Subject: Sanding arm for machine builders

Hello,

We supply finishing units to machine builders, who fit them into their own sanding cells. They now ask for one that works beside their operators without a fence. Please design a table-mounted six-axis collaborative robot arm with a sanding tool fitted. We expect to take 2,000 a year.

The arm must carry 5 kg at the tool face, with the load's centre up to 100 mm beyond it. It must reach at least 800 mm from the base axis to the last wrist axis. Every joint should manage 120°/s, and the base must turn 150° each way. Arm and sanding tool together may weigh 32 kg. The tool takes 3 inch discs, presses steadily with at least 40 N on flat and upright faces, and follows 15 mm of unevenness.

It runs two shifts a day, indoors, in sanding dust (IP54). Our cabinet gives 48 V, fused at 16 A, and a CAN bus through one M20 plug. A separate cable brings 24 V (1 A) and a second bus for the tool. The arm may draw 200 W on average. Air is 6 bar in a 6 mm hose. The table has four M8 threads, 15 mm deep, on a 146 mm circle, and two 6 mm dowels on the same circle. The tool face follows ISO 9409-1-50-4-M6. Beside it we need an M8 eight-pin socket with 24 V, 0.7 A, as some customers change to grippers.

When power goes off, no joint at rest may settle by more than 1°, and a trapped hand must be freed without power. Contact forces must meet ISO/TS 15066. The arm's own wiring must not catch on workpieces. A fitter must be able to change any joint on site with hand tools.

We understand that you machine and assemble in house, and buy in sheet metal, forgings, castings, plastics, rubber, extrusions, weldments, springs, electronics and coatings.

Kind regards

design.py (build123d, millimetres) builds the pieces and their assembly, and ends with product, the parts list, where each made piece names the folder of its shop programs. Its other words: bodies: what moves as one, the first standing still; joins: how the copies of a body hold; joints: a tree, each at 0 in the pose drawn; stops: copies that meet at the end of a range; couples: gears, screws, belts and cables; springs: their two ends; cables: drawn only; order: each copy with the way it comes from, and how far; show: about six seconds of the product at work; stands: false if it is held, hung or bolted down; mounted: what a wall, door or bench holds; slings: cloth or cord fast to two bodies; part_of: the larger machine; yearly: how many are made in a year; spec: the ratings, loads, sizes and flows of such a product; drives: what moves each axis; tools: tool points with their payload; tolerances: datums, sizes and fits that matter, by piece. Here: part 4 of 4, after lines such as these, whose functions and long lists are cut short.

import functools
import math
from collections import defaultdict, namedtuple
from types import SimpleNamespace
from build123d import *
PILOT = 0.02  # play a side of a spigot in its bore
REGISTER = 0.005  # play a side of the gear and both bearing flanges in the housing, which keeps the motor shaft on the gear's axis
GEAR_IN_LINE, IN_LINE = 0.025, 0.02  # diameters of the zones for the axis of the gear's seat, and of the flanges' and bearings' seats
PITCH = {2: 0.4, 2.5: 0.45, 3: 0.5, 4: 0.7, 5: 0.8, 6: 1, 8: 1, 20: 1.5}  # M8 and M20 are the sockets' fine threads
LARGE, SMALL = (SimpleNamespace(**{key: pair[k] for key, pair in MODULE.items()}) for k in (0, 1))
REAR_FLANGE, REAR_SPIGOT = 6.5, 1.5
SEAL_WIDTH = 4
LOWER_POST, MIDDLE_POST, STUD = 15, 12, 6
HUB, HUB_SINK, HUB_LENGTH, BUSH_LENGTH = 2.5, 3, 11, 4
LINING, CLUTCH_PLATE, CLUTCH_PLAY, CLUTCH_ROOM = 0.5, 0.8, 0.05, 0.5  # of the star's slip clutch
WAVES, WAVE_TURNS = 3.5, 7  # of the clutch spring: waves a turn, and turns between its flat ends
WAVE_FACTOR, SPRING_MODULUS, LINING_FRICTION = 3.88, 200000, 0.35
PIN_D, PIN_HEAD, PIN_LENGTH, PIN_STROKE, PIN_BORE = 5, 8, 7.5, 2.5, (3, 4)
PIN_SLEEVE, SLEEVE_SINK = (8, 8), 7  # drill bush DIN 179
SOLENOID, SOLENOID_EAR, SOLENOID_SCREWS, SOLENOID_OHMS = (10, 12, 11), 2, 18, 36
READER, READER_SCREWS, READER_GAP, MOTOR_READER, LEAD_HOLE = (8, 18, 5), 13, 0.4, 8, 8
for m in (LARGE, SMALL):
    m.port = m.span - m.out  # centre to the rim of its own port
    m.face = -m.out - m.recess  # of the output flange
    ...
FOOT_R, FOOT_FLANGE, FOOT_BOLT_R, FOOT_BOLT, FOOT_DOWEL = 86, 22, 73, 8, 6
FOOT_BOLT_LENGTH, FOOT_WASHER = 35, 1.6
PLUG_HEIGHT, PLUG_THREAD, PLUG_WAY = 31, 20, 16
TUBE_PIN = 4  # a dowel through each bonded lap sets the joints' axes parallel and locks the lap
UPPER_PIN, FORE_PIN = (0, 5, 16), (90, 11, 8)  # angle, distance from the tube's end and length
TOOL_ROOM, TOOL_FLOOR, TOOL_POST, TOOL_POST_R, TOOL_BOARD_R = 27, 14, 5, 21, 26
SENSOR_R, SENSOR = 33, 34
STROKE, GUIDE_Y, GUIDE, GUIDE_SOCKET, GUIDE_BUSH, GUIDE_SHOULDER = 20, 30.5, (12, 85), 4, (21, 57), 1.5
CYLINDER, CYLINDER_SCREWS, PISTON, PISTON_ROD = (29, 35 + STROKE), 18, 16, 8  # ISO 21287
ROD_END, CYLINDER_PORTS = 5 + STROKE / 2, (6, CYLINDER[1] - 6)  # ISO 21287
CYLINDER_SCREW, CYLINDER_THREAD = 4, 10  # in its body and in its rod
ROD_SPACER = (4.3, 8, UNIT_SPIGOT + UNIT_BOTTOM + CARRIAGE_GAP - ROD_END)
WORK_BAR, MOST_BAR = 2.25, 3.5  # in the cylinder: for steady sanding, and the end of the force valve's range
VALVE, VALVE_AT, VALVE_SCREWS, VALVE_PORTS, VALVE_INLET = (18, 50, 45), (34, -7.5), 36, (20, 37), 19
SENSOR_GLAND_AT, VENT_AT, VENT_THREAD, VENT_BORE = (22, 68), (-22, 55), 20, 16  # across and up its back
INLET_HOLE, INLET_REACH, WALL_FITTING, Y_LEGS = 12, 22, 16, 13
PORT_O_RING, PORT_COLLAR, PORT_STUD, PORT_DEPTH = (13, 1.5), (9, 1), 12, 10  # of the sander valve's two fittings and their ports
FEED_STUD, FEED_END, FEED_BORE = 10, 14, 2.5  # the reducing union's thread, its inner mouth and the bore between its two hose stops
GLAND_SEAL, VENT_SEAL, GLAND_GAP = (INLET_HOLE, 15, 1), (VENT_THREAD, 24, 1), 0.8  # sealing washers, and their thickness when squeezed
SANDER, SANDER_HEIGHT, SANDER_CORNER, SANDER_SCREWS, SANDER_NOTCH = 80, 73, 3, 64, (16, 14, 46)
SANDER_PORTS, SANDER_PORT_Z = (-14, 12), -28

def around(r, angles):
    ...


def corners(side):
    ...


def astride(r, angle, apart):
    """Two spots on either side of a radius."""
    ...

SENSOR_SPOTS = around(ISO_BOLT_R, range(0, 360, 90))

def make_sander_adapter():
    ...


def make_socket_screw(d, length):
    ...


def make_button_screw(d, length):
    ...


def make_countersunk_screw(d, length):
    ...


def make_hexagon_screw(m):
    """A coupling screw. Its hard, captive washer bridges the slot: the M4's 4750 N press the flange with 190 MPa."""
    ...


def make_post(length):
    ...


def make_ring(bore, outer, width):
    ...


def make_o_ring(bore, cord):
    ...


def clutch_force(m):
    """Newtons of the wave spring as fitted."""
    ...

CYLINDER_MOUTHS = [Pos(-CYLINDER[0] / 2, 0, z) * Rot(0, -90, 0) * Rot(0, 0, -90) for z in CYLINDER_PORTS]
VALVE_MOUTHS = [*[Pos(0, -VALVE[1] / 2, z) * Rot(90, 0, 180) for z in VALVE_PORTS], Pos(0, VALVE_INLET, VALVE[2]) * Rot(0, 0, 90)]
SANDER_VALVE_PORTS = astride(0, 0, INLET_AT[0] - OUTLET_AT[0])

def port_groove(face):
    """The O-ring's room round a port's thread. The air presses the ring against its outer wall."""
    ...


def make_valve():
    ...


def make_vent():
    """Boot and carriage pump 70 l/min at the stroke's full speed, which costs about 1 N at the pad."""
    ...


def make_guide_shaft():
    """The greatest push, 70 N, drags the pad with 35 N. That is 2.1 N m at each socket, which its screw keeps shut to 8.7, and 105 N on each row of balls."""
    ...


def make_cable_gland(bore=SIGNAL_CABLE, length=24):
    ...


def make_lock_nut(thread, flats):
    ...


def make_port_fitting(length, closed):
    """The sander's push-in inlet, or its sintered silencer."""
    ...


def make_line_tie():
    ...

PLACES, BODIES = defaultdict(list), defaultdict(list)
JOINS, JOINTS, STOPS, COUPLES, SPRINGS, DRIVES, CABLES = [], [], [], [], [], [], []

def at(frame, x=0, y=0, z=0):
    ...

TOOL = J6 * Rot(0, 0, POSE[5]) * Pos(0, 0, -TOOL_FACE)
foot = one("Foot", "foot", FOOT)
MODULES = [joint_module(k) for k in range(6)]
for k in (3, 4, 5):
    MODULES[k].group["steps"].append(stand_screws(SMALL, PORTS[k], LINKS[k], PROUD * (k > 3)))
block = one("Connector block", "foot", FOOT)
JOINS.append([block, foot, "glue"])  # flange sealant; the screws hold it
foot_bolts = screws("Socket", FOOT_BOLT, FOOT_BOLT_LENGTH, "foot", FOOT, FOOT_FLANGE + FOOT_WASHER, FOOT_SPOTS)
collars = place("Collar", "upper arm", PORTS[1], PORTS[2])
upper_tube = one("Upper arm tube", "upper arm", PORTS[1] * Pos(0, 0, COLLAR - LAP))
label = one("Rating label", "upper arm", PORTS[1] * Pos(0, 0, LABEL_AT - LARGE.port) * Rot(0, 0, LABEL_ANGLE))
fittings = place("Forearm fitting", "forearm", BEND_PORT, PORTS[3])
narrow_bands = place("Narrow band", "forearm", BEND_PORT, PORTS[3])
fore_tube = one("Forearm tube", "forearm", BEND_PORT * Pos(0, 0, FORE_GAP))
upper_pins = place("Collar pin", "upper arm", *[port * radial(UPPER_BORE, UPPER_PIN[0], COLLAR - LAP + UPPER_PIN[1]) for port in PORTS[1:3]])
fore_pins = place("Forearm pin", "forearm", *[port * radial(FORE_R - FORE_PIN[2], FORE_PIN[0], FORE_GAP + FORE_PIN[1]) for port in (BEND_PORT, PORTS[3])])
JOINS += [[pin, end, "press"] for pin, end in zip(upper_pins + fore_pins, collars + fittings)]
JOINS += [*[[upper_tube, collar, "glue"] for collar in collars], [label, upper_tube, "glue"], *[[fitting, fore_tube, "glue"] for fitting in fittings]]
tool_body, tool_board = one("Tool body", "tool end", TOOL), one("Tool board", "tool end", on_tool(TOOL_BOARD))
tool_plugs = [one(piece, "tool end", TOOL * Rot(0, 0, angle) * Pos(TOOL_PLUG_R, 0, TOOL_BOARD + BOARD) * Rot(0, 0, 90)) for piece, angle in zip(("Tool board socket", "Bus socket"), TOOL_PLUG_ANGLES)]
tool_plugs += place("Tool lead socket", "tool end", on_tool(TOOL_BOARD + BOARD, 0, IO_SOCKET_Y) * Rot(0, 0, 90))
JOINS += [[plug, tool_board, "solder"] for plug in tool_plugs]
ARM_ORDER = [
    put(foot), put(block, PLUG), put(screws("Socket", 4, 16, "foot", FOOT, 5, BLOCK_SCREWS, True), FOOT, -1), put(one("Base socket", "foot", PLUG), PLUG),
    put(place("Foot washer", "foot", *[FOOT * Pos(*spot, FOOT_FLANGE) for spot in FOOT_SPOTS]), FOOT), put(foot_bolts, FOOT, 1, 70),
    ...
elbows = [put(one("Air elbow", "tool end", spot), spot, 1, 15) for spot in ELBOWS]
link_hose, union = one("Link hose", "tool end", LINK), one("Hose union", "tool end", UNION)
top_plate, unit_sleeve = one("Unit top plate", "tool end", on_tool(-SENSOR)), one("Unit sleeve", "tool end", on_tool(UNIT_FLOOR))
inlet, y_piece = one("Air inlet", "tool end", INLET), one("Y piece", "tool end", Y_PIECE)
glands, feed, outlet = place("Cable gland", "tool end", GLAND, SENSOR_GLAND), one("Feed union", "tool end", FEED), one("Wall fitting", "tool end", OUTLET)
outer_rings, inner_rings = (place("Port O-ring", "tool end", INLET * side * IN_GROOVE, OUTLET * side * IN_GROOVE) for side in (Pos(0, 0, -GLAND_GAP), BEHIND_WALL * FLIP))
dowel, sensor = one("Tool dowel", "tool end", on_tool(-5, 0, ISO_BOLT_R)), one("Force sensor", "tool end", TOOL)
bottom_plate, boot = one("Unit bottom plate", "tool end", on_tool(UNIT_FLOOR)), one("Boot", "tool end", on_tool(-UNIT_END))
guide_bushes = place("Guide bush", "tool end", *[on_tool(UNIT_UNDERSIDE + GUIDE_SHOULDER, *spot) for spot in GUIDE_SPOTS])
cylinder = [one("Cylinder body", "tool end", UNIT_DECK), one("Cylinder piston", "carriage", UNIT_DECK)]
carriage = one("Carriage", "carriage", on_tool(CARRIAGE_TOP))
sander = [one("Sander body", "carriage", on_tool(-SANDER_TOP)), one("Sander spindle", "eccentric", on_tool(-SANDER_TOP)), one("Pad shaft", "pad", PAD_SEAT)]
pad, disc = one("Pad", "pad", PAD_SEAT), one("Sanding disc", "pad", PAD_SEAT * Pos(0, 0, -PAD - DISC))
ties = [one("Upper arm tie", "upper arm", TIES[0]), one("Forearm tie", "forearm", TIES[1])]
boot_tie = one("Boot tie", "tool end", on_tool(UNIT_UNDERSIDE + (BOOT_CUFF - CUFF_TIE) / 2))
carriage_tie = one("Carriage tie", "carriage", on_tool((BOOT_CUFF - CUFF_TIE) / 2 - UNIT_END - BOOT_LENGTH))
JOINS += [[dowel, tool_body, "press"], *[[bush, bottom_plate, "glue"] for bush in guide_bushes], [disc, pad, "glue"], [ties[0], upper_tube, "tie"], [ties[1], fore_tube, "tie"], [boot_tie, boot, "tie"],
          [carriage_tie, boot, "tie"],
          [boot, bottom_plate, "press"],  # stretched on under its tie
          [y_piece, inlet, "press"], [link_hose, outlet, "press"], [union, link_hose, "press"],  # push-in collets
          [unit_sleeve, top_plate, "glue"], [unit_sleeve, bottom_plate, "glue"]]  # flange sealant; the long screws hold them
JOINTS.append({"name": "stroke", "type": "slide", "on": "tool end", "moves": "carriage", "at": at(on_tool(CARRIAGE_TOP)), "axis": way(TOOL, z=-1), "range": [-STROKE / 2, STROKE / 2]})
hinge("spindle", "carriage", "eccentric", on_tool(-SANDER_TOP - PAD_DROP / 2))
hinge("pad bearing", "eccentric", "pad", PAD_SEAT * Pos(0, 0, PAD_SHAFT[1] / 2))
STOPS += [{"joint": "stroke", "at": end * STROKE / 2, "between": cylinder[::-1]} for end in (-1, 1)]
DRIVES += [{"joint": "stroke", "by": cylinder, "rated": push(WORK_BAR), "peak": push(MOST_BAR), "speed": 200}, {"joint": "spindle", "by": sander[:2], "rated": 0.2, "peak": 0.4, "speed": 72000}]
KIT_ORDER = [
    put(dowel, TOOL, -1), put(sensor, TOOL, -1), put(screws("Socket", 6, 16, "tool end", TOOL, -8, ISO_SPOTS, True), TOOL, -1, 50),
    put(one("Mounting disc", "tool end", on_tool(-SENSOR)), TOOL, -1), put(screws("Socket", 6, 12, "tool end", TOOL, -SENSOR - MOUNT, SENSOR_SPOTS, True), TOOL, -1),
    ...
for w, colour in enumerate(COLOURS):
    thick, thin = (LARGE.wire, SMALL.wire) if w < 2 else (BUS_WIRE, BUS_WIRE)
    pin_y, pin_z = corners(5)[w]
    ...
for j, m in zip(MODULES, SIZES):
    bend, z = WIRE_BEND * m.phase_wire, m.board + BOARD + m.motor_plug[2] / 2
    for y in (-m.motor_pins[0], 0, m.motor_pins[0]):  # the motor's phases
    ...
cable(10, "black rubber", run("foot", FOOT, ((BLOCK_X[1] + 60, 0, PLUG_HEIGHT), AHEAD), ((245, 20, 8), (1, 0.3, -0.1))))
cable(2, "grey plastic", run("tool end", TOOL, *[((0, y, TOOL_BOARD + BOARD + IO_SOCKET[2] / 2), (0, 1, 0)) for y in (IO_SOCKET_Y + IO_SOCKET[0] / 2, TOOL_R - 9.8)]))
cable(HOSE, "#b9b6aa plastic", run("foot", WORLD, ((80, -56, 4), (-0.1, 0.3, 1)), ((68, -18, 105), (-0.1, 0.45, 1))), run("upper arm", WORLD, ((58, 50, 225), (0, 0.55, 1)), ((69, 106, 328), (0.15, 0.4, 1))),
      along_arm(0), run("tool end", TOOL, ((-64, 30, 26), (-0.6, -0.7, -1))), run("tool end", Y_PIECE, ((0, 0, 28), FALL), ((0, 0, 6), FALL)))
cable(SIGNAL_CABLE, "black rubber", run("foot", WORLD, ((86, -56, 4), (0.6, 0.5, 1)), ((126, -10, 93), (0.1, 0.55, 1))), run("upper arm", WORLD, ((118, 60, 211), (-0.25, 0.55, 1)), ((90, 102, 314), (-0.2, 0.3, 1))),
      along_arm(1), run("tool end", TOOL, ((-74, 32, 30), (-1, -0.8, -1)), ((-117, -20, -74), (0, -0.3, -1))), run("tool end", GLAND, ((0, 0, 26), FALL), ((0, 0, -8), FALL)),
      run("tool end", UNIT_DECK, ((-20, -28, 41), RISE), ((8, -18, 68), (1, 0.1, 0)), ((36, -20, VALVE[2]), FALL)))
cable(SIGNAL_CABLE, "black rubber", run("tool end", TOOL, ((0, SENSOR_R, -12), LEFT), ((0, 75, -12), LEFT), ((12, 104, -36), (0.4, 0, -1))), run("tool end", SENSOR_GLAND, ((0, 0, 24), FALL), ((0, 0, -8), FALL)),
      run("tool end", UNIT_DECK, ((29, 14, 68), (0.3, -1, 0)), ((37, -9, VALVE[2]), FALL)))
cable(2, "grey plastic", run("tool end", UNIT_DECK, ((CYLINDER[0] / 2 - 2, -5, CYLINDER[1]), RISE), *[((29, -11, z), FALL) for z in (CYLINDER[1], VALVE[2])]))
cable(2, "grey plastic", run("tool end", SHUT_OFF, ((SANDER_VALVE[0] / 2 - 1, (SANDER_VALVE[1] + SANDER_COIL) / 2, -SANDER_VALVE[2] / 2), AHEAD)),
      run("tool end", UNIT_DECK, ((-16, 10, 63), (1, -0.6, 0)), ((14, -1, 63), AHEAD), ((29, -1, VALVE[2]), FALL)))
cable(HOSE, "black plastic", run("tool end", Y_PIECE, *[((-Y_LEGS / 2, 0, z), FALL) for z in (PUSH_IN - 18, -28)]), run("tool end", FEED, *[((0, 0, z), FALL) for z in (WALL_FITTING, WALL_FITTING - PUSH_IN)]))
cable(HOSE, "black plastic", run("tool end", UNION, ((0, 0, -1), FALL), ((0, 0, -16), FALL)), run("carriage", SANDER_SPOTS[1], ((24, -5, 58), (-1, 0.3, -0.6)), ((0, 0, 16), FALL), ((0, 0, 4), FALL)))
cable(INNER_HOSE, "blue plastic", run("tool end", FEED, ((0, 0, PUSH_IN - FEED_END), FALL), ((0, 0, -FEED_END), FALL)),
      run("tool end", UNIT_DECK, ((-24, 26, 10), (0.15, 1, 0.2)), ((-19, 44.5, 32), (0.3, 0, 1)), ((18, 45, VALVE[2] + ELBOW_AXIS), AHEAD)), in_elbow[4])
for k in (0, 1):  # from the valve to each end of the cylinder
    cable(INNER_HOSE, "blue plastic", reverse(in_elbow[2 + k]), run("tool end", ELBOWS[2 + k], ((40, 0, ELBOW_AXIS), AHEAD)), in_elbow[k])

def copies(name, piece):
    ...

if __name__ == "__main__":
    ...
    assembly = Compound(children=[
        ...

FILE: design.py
        *copies("Port O-ring", make_o_ring(*PORT_O_RING)),  # Port O-ring
        *copies("Vent seal", make_ring(*VENT_SEAL)),  # Vent seal
        *copies("Vent nut", make_lock_nut(*VENT_SEAL[:2])),  # Vent nut
        *copies("Vent", make_vent()),  # Vent
        *copies("Valve", make_valve()),  # Valve

        *copies("Guide shaft", make_guide_shaft()),  # Guide shaft
        *copies("Rod spacer", make_ring(*ROD_SPACER)),  # Rod spacer
        *copies("Gland seal", make_ring(*GLAND_SEAL)),  # Gland seal
        *copies("Cable gland", make_cable_gland()),  # Cable gland
        *copies("Lock nut", make_lock_nut(*GLAND_SEAL[:2])),  # Lock nut
        *copies("Sander adapter", make_sander_adapter()),  # Sander adapter
        *copies("Silencer", make_port_fitting(22, True)),  # Silencer
        *copies("Sander inlet", make_port_fitting(14, False)),  # Sander inlet
        *copies("Line tie", make_line_tie()),  # Line tie
        *copies("Button screw M3x5", make_button_screw(3, 5)),  # Button screw M3x5
        *copies("Countersunk screw M2.5x10", make_countersunk_screw(2.5, 10)),  # Countersunk screw M2.5x10
        *copies("Countersunk screw M4x12", make_countersunk_screw(4, 12)),  # Countersunk screw M4x12
        *copies("Countersunk screw M5x16", make_countersunk_screw(5, 16)),  # Countersunk screw M5x16
        *copies("Hexagon screw M3x12", make_hexagon_screw(SMALL)),  # Hexagon screw M3x12
        *copies("Hexagon screw M4x16", make_hexagon_screw(LARGE)),  # Hexagon screw M4x16
        *copies("Post M3x12", make_post(12)),  # Post M3x12
        *copies("Post M3x15", make_post(15)),  # Post M3x15
        *copies("Post M3x5", make_post(5)),  # Post M3x5
        *copies("Post M3x8", make_post(8)),  # Post M3x8
        *copies("Socket screw M2.5x8", make_socket_screw(2.5, 8)),  # Socket screw M2.5x8
        *copies("Socket screw M2x12", make_socket_screw(2, 12)),  # Socket screw M2x12
        *copies("Socket screw M2x16", make_socket_screw(2, 16)),  # Socket screw M2x16
        *copies("Socket screw M2x5", make_socket_screw(2, 5)),  # Socket screw M2x5
        *copies("Socket screw M3x14", make_socket_screw(3, 14)),  # Socket screw M3x14
        *copies("Socket screw M3x25", make_socket_screw(3, 25)),  # Socket screw M3x25
        *copies("Socket screw M3x8", make_socket_screw(3, 8)),  # Socket screw M3x8
        *copies("Socket screw M4x12", make_socket_screw(4, 12)),  # Socket screw M4x12
        *copies("Socket screw M4x16", make_socket_screw(4, 16)),  # Socket screw M4x16
        *copies("Socket screw M4x20", make_socket_screw(4, 20)),  # Socket screw M4x20
        *copies("Socket screw M4x25", make_socket_screw(4, 25)),  # Socket screw M4x25
        *copies("Socket screw M4x35", make_socket_screw(4, 35)),  # Socket screw M4x35
        *copies("Socket screw M4x90", make_socket_screw(4, 90)),  # Socket screw M4x90
        *copies("Socket screw M5x16", make_socket_screw(5, 16)),  # Socket screw M5x16
        *copies("Socket screw M5x20", make_socket_screw(5, 20)),  # Socket screw M5x20
        *copies("Socket screw M6x12", make_socket_screw(6, 12)),  # Socket screw M6x12
        *copies("Socket screw M6x16", make_socket_screw(6, 16)),  # Socket screw M6x16
        *copies("Socket screw M8x35", make_socket_screw(8, 35)),  # Socket screw M8x35
    ])


def made(name, material, finish, **more):
    return {name: {"folder": name.lower().replace(" ", "_"), "material": material, "finish": finish, **more}}


def bought(name, what, material, finish, grams, **more):
    return {name: {"bought": what, "material": material, "finish": finish, "grams": grams, **more}}


def o_ring(name, bore, cord):
    return {name: {"bought": f"ORING {bore:g}x{cord:g}", "material": "rubber NBR", "finish": "black rubber"}}


def threads(d, spots, start, end, male=False, pitch=None):
    return [{"male": male, "d": d, "pitch": pitch or PITCH[d], "from": [*spot, start], "to": [*spot, end]} for spot in spots]


def port_threads(mouths):
    return [{"male": False, "d": 5, "pitch": PITCH[5], "from": at(mouth), "to": at(mouth, z=-6)} for mouth in mouths]


ORANGE, BLACK, BLUE = "#f5821a paint", "#1c1c1e anodised", "#14b0ea anodised"
ALUMINIUM, CENTRE = "aluminium 6061-T6", [(0, 0)]
# At 80 C the solenoid still starts with 0.85 N against the spring's 0.65, and holds with 1.3 N against its 0.98. The motor first backs the star off the pin.
BRAKE_SOLENOID = f"push solenoid with tail rod, 12 V, {SOLENOID_OHMS} ohms, 4 W for 0.2 s, 1.3 N at stroke 2.5, holds 2 N on 5 V"
AIR_CYLINDER = f"low-friction compact air cylinder {PISTON} x {STROKE}, double acting, 6 bar, with stroke sensor"


def module_pieces(m, gear, motor, front_bearing, rear_bearing, terminal, motor_plug, grams):
    n, tube, bore = m.name, m.tail_bearing[0], 2 * m.tube_bore
    tail_bearing = "flanged ball bearing {} x {} x {}, 2RS".format(*m.tail_bearing)
    clutch_spring = "multi-turn wave spring {} x {}, strip {}, {} turns of {} waves, free {}, {:.0f} N at {:.1f}".format(
        *m.clutch_spring, m.clutch_strip, WAVE_TURNS, WAVES, m.clutch_free, clutch_force(m), m.clutch_fitted)
    return {
        **made(f"{n} housing", "aluminium A380", ORANGE),
        **made(f"{n} cap", "PC-ABS", "#1c1c1e plastic"),
        **made(f"{n} cap gasket", "foam", "black rubber"),
        **made(f"{n} sliding ring", "acetal (POM)", "black plastic"),
        **made(f"{n} seam band", "rubber NBR", "black rubber"),
        **made(f"{n} output flange", "aluminium 7075-T6", BLACK),
        **made(f"{n} hub", ALUMINIUM, "aluminium"),
        **made(f"{n} wire tube", "stainless steel 304", "stainless steel"),
        **made(f"{n} front flange", ALUMINIUM, "aluminium"),
        **made(f"{n} rear flange", ALUMINIUM, "aluminium"),
        **made(f"{n} motor shaft", "steel C45", "steel"),
        **made(f"{n} brake star", "steel C45", "blackened steel"),
        **made(f"{n} clutch plate", "stainless spring steel 301", "stainless steel"),
        **made(f"{n} carrier", "aluminium 5052-H32", "aluminium"),
        **made(f"{n} drive board", "FR4", "green"),
        **bought(f"{n} gear ring", gear, "alloy steel", "grey steel", grams[0]),
        **bought(f"{n} gear output", gear, "bearing steel", "bright steel", grams[1], threads=threads(m.screw, around(m.output_screw_r, m.gear_angles), m.back, m.back + 7.5)),
        **bought(f"{n} wave generator", gear, "alloy steel", "bright steel", grams[2]),
        **bought(f"{n} stator", motor, "laminated silicon steel, copper", "copper", grams[3]),
        **bought(f"{n} rotor", motor, "steel ring with neodymium magnets", "nickel", grams[4]),
        **bought(f"{n} front bearing inner", front_bearing, "bearing steel", "bright steel", grams[5]),
        **bought(f"{n} front bearing outer", front_bearing, "bearing steel", "bright steel", 2 * grams[5]),
        **bought(f"{n} rear bearing inner", rear_bearing, "bearing steel", "bright steel", grams[6]),
        **bought(f"{n} rear bearing outer", rear_bearing, "bearing steel", "bright steel", 2 * grams[6]),
        **bought(f"{n} wave washer", f"wave washer for a bearing of {m.rear_bearing[1]}", "spring steel", "steel", 0.6, flexible=True),
        **bought(f"{n} clutch spring", clutch_spring, "spring steel", "steel", grams[10], flexible=True),
        **bought(f"{n} friction washer", f"friction washer {2 * m.encoder_r:g} x {2 * m.lining_bore:g} x {LINING}, friction {LINING_FRICTION}, for bonding", "phenolic laminate", "brown plastic", 0.2),
        **bought(f"{n} circlip", f"shaft circlip DIN 471 {2 * m.tail_r} x {m.circlip[1]}", "spring steel", "blackened steel", 1, flexible=True),
        **bought(f"{n} shaft seal", f"shaft seal {m.front_bearing[0]} x {2 * m.seal_r:g} x {SEAL_WIDTH}, NBR", "rubber NBR", "black rubber", 2),
        **bought(f"{n} wire bush", f"flanged nylon wire bush {bore - 1.6:g} x {bore - 0.2:g} x {BUSH_LENGTH}", "PA6", "white plastic", 0.2),
        **bought(f"{n} inner seal", f"shaft seal {tube} x {2 * m.inner_seal_r} x {SEAL_WIDTH}, NBR", "rubber NBR", "black rubber", 2),
        **o_ring(f"{n} hub O-ring", *m.hub_o_ring),
        **o_ring(f"{n} output O-ring", *m.output_o_ring),
        **o_ring(f"{n} gear O-ring", *m.gear_o_ring),
        **bought(f"{n} tail bearing inner", tail_bearing, "bearing steel", "bright steel", grams[9]),
        **bought(f"{n} tail bearing outer", tail_bearing, "bearing steel", "bright steel", 2 * grams[9]),
        **bought(f"{n} motor encoder ring", f"magnetic encoder ring {2 * m.encoder_r:g}, bore {2 * m.tail_r:g}, incremental, for bonding", "stainless steel 430", "steel", grams[7]),
        **bought(f"{n} output encoder ring", f"magnetic encoder ring {2 * m.encoder_r:g}, bore {tube}, absolute 19 bit, for bonding", "stainless steel 430", "steel", grams[8]),
        **bought(f"{n} terminal", f"screw terminal, 2 poles, pitch {m.terminal_pitch}, {terminal}", "PA6", "green plastic", 2),
        **bought(f"{n} motor socket", f"keyed motor connector, 3 poles, pitch {m.motor_pins[0]}, side entry, {motor_plug}", "PA6", "white plastic", 1)}


def module_tolerances(m):
    """The seats between the gear and the motor's bearings."""
    seat = lambda r, z, size, zone=IN_LINE: {"at": [0, 0, z], "d": 2 * r, "size": size, "position": zone}
    front, rear = m.gear_end + m.disc / 2, m.deck - REAR_SPIGOT / 2
    return {
        f"{m.name} housing": {"features": [seat(m.gear_r, front, "H7", GEAR_IN_LINE), seat(m.deck_bore, rear, "H7")]},
        f"{m.name} front flange": {"features": [seat(m.gear_r - REGISTER, front, "h6"), seat(m.front_bearing[1] / 2 + PILOT, m.front_seat + m.front_bearing[2] / 2, "H7")]},
        f"{m.name} rear flange": {"features": [seat(m.deck_bore - REGISTER, rear, "h6"), seat(m.rear_bearing[1] / 2, m.rear_seat + m.rear_bearing[2] / 2, "H7")]}}


PIECES = {
    **module_pieces(LARGE, "strain wave reducer 25, hat type with sealed crossed roller bearing, 121 to 1, average 133 N m, peak 207 N m",
                    "frameless torque motor 85 x 23, bore 51, fast winding, 48 V, 2.4 N m at 21 A, 3200 rpm", "thin section bearing 30 x 42 x 7, radial, 2.9 kN", "BEARING 6805",
                    "Phoenix PT 1,5, 17.5 A, stranded to 2.5 mm2", "AMASS MR30PW, 15 A, 30 A peak", (610, 650, 220, 464, 191, 9, 7, 40, 50, 1.4, 5.8)),
    **module_pieces(SMALL, "strain wave reducer 14, hat type with sealed crossed roller bearing, 101 to 1, average 13.5 N m, peak 34 N m",
                    "frameless torque motor 50 x 8, bore 26, 48 V, 0.25 N m at 3.4 A, 5000 rpm", "BEARING 6804", "BEARING 6803",
                    "Phoenix PT 1,5, 17.5 A, stranded to 1.5 mm2", "Molex Nano-Fit, 6.5 A", (200, 180, 60, 80, 33, 6, 3, 16, 20, 0.7, 1.5)),
    **made("Brake pin", "steel C45", "steel"),
    **made("Brake spring", "spring steel", "steel"),
    **made("Foot", ALUMINIUM, BLACK),
    **made("Connector block", ALUMINIUM, BLACK),
    **made("Collar", ALUMINIUM, BLACK),
    **made("Upper arm tube", ALUMINIUM, ORANGE),
    **made("Elbow bend", "aluminium A356", ORANGE),
    **made("Forearm fitting", ALUMINIUM, BLACK),
    **made("Forearm tube", ALUMINIUM, ORANGE),
    **made("Narrow band", "rubber NBR", "black rubber"),
    **made("Tool ring", ALUMINIUM, BLACK),
    **made("Tool body", ALUMINIUM, BLACK),
    **made("Tool board", "FR4", "green"),
    **made("Unit top plate", ALUMINIUM, "#e6e2dc anodised"),
    **made("Unit sleeve", "aluminium 6063-T6", BLUE),
    **made("Unit bottom plate", ALUMINIUM, "#e6e2dc anodised"),
    **made("Boot", "rubber NBR", "black rubber"),
    **made("Carriage", ALUMINIUM, "#e6e2dc anodised"),
    **made("Sander adapter", ALUMINIUM, BLACK),
    **made("Mounting disc", ALUMINIUM, "#e6e2dc anodised"),
    **bought("Brake sleeve", "hardened drill bush DIN 179 {} x {} x {}".format(PIN_D, *PIN_SLEEVE), "bearing steel", "bright steel", 1.9),
    **bought("Solenoid case", BRAKE_SOLENOID, "zinc steel", "zinc steel", 7),
    **bought("Solenoid plunger", BRAKE_SOLENOID, "steel", "steel", 1.4),
    **bought("Motor encoder reader", "magnetic encoder reader, incremental, 3.3 V", "PA6", "black plastic", 1.5, threads=threads(2, astride(0, 0, READER_SCREWS), MOTOR_READER, 0)),
    **bought("Output encoder reader", "magnetic encoder reader, absolute 19 bit, 3.3 V", "PA6", "black plastic", 1.5),
    **bought("Lead grommet", f"flanged nylon grommet for a hole of {LEAD_HOLE}", "PA6", "white plastic", 0.1),
    **bought("Bus socket", "latching connector JST GH, 2 poles", "PA6", "white plastic", 0.3),
    **bought("Brake socket", "keyed connector JST SH, 2 poles, side entry, 1 A", "PA6", "white plastic", 0.1),
    **bought("Encoder socket", "keyed connector JST SH, 6 poles, side entry", "PA6", "white plastic", 0.2),
    **bought("Tool board socket", "latching connector JST VH, 2 poles, side entry, 10 A, for AWG 16", "PA6", "white plastic", 1.5),
    **bought("Tool lead socket", "keyed connector JST SH, 8 poles, 1 A", "PA6", "white plastic", 0.2),
    **bought("Tool socket", "circular connector M8, 8 poles, with dust cap", "brass", "nickel", 7, threads=threads(8, CENTRE, 0, -9, True)),
    **bought("Base socket", "circular connector socket M20, 2 poles of 25 A, 2 signal poles", "brass", "nickel", 35, threads=threads(PLUG_THREAD, CENTRE, 0, -8, True) + threads(PLUG_THREAD, CENTRE, 3, 14, True)),
    **bought("Base plug", "circular connector plug M20 of the cabinet's cable, 48 V 25 A", "brass", "nickel", 85, threads=threads(PLUG_THREAD, CENTRE, 4, 14)),
    **bought("Rating label", "self-adhesive polyester label 72 x 72", "PET", "white plastic", 1),
    **bought("Upper arm tie", "cable tie 4.8 x 200, two joined", "PA6", "black plastic", 2, flexible=True),
    **bought("Forearm tie", "cable tie 4.8 x 160, two joined", "PA6", "black plastic", 2, flexible=True),
    **bought("Line tie", "cable tie 2.5 x 100", "PA6", "white plastic", 0.2, flexible=True),
    **bought("Boot tie", "cable tie 2.5 x 370, the boot's clamp", "PA6", "#b9b6aa plastic", 1, flexible=True),
    **bought("Carriage tie", "cable tie 2.5 x 300, the boot's clamp", "PA6", "black plastic", 1, flexible=True),
    **bought("Force sensor", "six-axis force and torque sensor for ISO 9409-1-50-4-M6, 24 V 2 W, CAN", "aluminium", BLUE, 260, threads=threads(6, SENSOR_SPOTS, -SENSOR, 10 - SENSOR)),
    **bought("Cylinder body", AIR_CYLINDER, "aluminium", "aluminium", 95, threads=threads(CYLINDER_SCREW, corners(CYLINDER_SCREWS), 0, CYLINDER_THREAD) + port_threads(CYLINDER_MOUTHS)),
    **bought("Cylinder piston", AIR_CYLINDER, "stainless steel", "steel", 19, threads=threads(CYLINDER_SCREW, CENTRE, -ROD_END, CYLINDER_THREAD - ROD_END)),
    **bought("Valve", f"twin proportional pressure valve with CAN controller, 24 V 4 W, 6 bar in, 0 to {MOST_BAR} bar out, vents without power", "aluminium", "black plastic", 110,
             threads=threads(4, astride(0, 0, VALVE_SCREWS), 0, 10) + port_threads(VALVE_MOUTHS)),
    **bought("Air elbow", "push-in elbow M5, 4 mm tube, swivelling, 10 bar", "brass", "nickel", 4, threads=threads(5, CENTRE, 0, -4, True)),
    **bought("Sander valve", "solenoid valve 2/2, flange type, closed at rest, 24 V 2 W, 10 bar, 500 l/min", "aluminium", "black plastic", 60,
             threads=threads(INLET_HOLE, SANDER_VALVE_PORTS, -port_groove(0)[3], -PORT_DEPTH, pitch=1.5)),
    **bought("Vent", "breather M20 x 1.5 with mesh filter, 70 l/min at 2 mbar", "PA6", "black plastic", 8, threads=threads(VENT_THREAD, CENTRE, 0, -8, True)),
    **bought("Vent seal", "sealing washer {} x {} x {}, NBR".format(*VENT_SEAL), "rubber NBR", "black rubber", 0.2),
    **bought("Vent nut", "gland lock nut M20 x 1.5", "brass", "nickel", 5, threads=threads(VENT_THREAD, CENTRE, 0, 3)),
    **bought("Wall fitting", "push-in fitting M12 x 1.5, long thread, for hose 6", "brass", "nickel", 16, threads=threads(INLET_HOLE, CENTRE, -GLAND_GAP, -PORT_STUD, True, 1.5)),
    **bought("Feed union", "push-in reducing bulkhead union M12 x 1.5, hose 6 to hose 4, 10 bar", "brass", "nickel", 16, threads=threads(INLET_HOLE, CENTRE, 0, -FEED_STUD, True, 1.5)),
    **o_ring("Port O-ring", *PORT_O_RING),
    **bought("Link hose", "polyurethane air hose 6 x 4", "TPU", "black plastic", 1, flexible=True),
    **bought("Rod spacer", "spacer {1} x {0} x {2:g}".format(*ROD_SPACER), "aluminium", "aluminium", 2.6),
    **bought("Guide bush", "linear ball bush 12 x 21 x 57, long, 657 N", "bearing steel", "steel", 80),
    **bought("Guide shaft", "hardened guide shaft 12 x 85, one end tapped M5", "hardened shaft steel", "steel", 73, threads=threads(5, CENTRE, 0, 12)),
    **bought("Cable gland", "cable gland M12 x 1.5", "PA6", "black plastic", 4, threads=threads(INLET_HOLE, CENTRE, 0, -8, True, 1.5)),
    **bought("Gland seal", "sealing washer {} x {} x {}, NBR".format(*GLAND_SEAL), "rubber NBR", "black rubber", 0.1),
    **bought("Air inlet", "swivelling elbow with stem 6, on a brass stud M12 x 1.5, long thread", "PBT-GF30", "black plastic", 16,
             threads=threads(INLET_HOLE, CENTRE, -GLAND_GAP, -PORT_STUD, True, 1.5)),
    **bought("Y piece", "push-in Y-piece for hose 6", "PBT-GF30", "black plastic", 9),
    **bought("Hose union", "push-in union for hose 6", "PBT-GF30", "black plastic", 5),
    **bought("Lock nut", "gland lock nut M12 x 1.5", "brass", "nickel", 2, threads=threads(INLET_HOLE, CENTRE, 0, 3, pitch=1.5)),
    **bought("Sander body", "orbital sander with air motor, 12000 rpm, orbit 2.5, 6 bar", "aluminium", "#dedcd6 anodised", 720,
             threads=[{"male": False, "d": 10, "pitch": 1, "from": [-SANDER / 2, y, SANDER_PORT_Z], "to": [8 - SANDER / 2, y, SANDER_PORT_Z]} for y in SANDER_PORTS]),
    **bought("Sander spindle", "orbital sander with air motor, 12000 rpm, orbit 2.5, 6 bar", "steel", "blackened steel", 155),
    **bought("Pad shaft", "orbital sander with air motor, 12000 rpm, orbit 2.5, 6 bar", "bearing steel", "blackened steel", 25, threads=threads(8, CENTRE, 0, 12)),
    **bought("Silencer", "sintered silencer M10 x 1", "brass", "brass", 14, threads=threads(10, CENTRE, 0, -6, True, 1)),
    **bought("Sander inlet", "push-in fitting M10 x 1 for hose 6", "brass", "brass", 10, threads=threads(10, CENTRE, 0, -6, True, 1)),
    **bought("Pad", "sanding pad 3 inch with stud", "polyurethane on a steel stud", "#f0cc20 plastic", 45, threads=threads(8, CENTRE, 0, 10, True)),
    **bought("Sanding disc", "self-adhesive sanding disc 3 inch", "card", "#b9a6a6 paint", 4),
    "Foot washer": {"bought": "ISO7089 M8"},
    "Collar pin": {"bought": f"ISO2338 {TUBE_PIN}x{UPPER_PIN[2]}", "finish": "blackened steel"},
    "Forearm pin": {"bought": f"ISO2338 {TUBE_PIN}x{FORE_PIN[2]}"},
    "Tool dowel": {"bought": "ISO2338 6x12"}}
STANDARDS = {"Socket": "ISO4762", "Button": "ISO7380", "Countersunk": "ISO10642"}
PIECES |= {name: {"bought": f"{STANDARDS[name.split()[0]]} {name.split()[-1]}"} for name in PLACES if name.split()[0] in STANDARDS}
PIECES[f"Socket screw M{FOOT_BOLT}x{FOOT_BOLT_LENGTH}"] |= {"hosted": True, "finish": "zinc steel"}
for name in ("Countersunk screw M2.5x10", "Socket screw M5x20"):
    PIECES[name] |= {"finish": "zinc steel"}
for m, grams in ((LARGE, 2.4), (SMALL, 1)):
    size = f"M{m.screw}x{m.coupling_screw}"
    PIECES |= bought(f"Hexagon screw {size}", f"hexagon head screw {size} with captive washer, ISO 10644, class 10.9, 300 HV", "alloy steel", "blackened steel", grams,
                     threads=threads(m.screw, CENTRE, 0, m.coupling_washer[1] - m.coupling_screw, True))
for length in (TOOL_POST, SMALL.cap_post, MIDDLE_POST, LOWER_POST):
    PIECES |= bought(f"Post M3x{length}", f"hexagon standoff M3 x {length}, male and female", "brass", "nickel", round(0.2 * length + 0.2, 1),
                     threads=threads(3, CENTRE, 0, -STUD, True) + threads(3, CENTRE, length, max(1, length - STUD - 1)))

product = {
    "name": "Six-axis collaborative robot arm, 5 kg, with sanding kit",
    "yearly": 2000,
    "pieces": PIECES,
    "tolerances": module_tolerances(LARGE) | module_tolerances(SMALL),
    "bodies": dict(BODIES),
    # Screws have medium thread locker, which also seals those that enter from outside. The large couplings' are class 10.9, tightened to 3.8 N m.
    # The caps' screws go in dry, with a nylon patch, as liquid locker cracks PC-ABS; their heads seal on the cap.
    "joins": JOINS,
    # The ranges are the controller's; near the ends of J3 and J4 it must also keep wrist and tool off the arm.
    # On upright faces it keeps J5 upright and J6 above J4.
    "joints": JOINTS,
    "stops": STOPS,
    "couples": COUPLES,
    "springs": SPRINGS,
    "drives": DRIVES,
    "slings": [[boot, "tool end", "carriage"]],  # a rubber bellows
    "tools": [{"on": tool_body, "at": at(TOOL), "payload_kg": 5}],
    # 48 V, fused at 16 A in the cabinet, comes through the base socket; the controller keeps the six drives together under that.
    # Red and black carry it from terminal to terminal (17.5 A) in PTFE wire that this fuse protects: 2.5 mm2 as far as J3, AWG 16 (1.3 mm2, 18 A) beyond.
    # Blue and white, AWG 26, are the CAN bus, ended on the tool board.
    # Each drive board makes 12 V, 0.6 A for gate drivers and brake, and 3.3 V, 0.15 A for controller and encoders.
    # Each motor (19 A or 5.7 A peak) hangs on its board's bridge by leads of AWG 16 or 20 and a plug of 30 A peak or 6.5 A, each reader on its own socket.
    # Each solenoid hangs on the brake output, which gives it 0.33 A for 0.2 s and then pulses it down to 0.14 A.
    # The tool board, fused at 1 A, makes 24 V, 0.8 A for the tool socket, which this kit leaves capped.
    # The outer cable brings 24 V, 0.4 A, fused at 1 A, and a CAN pair of the kit's own from the cabinet to the force valve's controller.
    # That passes both on to the force sensor, reads the stroke sensor and switches the sander's valve, each by its own lead.
    # The Y-piece leads the air, 6 bar, to the sander's valve and to the force valve, which feeds both ends of the cylinder and breathes through the vent.
    # While the sander runs, the 6 x 4 hose along the arm leaves 3.5 to 4.2 bar at the Y-piece, and the force valve's range lies under that.
    # The cabinet's stop button slows the motors, then cuts 48 V and 24 V: all brake pins rise, the sander's valve shuts and the force valve vents the cylinder.
    "cables": CABLES,
    # The wires are fed through at each coupling and plugged in before the caps go on
    "order": ARM_ORDER + KIT_ORDER,
    "show": [
        {"move": {"J1": 35, "J2": -6, "J3": 18, "J4": -7, "J5": 35, "J6": -40}, "seconds": 1.2},
        {"move": {"J2": -18, "J3": 14, "J4": 9, "stroke": 8, "spindle": 720, "pad bearing": -648}, "seconds": 0.8},
        {"move": {"J1": -25, "J6": 20, "stroke": -4, "spindle": 2880, "pad bearing": -2592}, "seconds": 1.3},
        {"move": {"J2": -36, "J3": 40, "J4": 1, "stroke": 6, "spindle": 4320, "pad bearing": -3888}, "seconds": 0.8},
        {"move": {"J1": 25, "J6": -30, "stroke": -4, "spindle": 6480, "pad bearing": -5832}, "seconds": 1.2},
        {"move": {"J1": 0, "J2": 0, "J3": 0, "J4": 0, "J5": 0, "J6": 0, "stroke": 0, "spindle": 7200, "pad bearing": -6480}, "seconds": 1.2}],
    "stands": False,
    "mounted": [foot, *foot_bolts],
    "part_of": "work table",  # it is bolted to one
    "spec": {"grams": 24000 + 3300, "volts": 48, "watts": 200, "ip": 54, "mates": [[tool_body, "PCD 50"], [foot, "PCD 146"]]},  # the sanding kit's 3300 g is an estimate
}
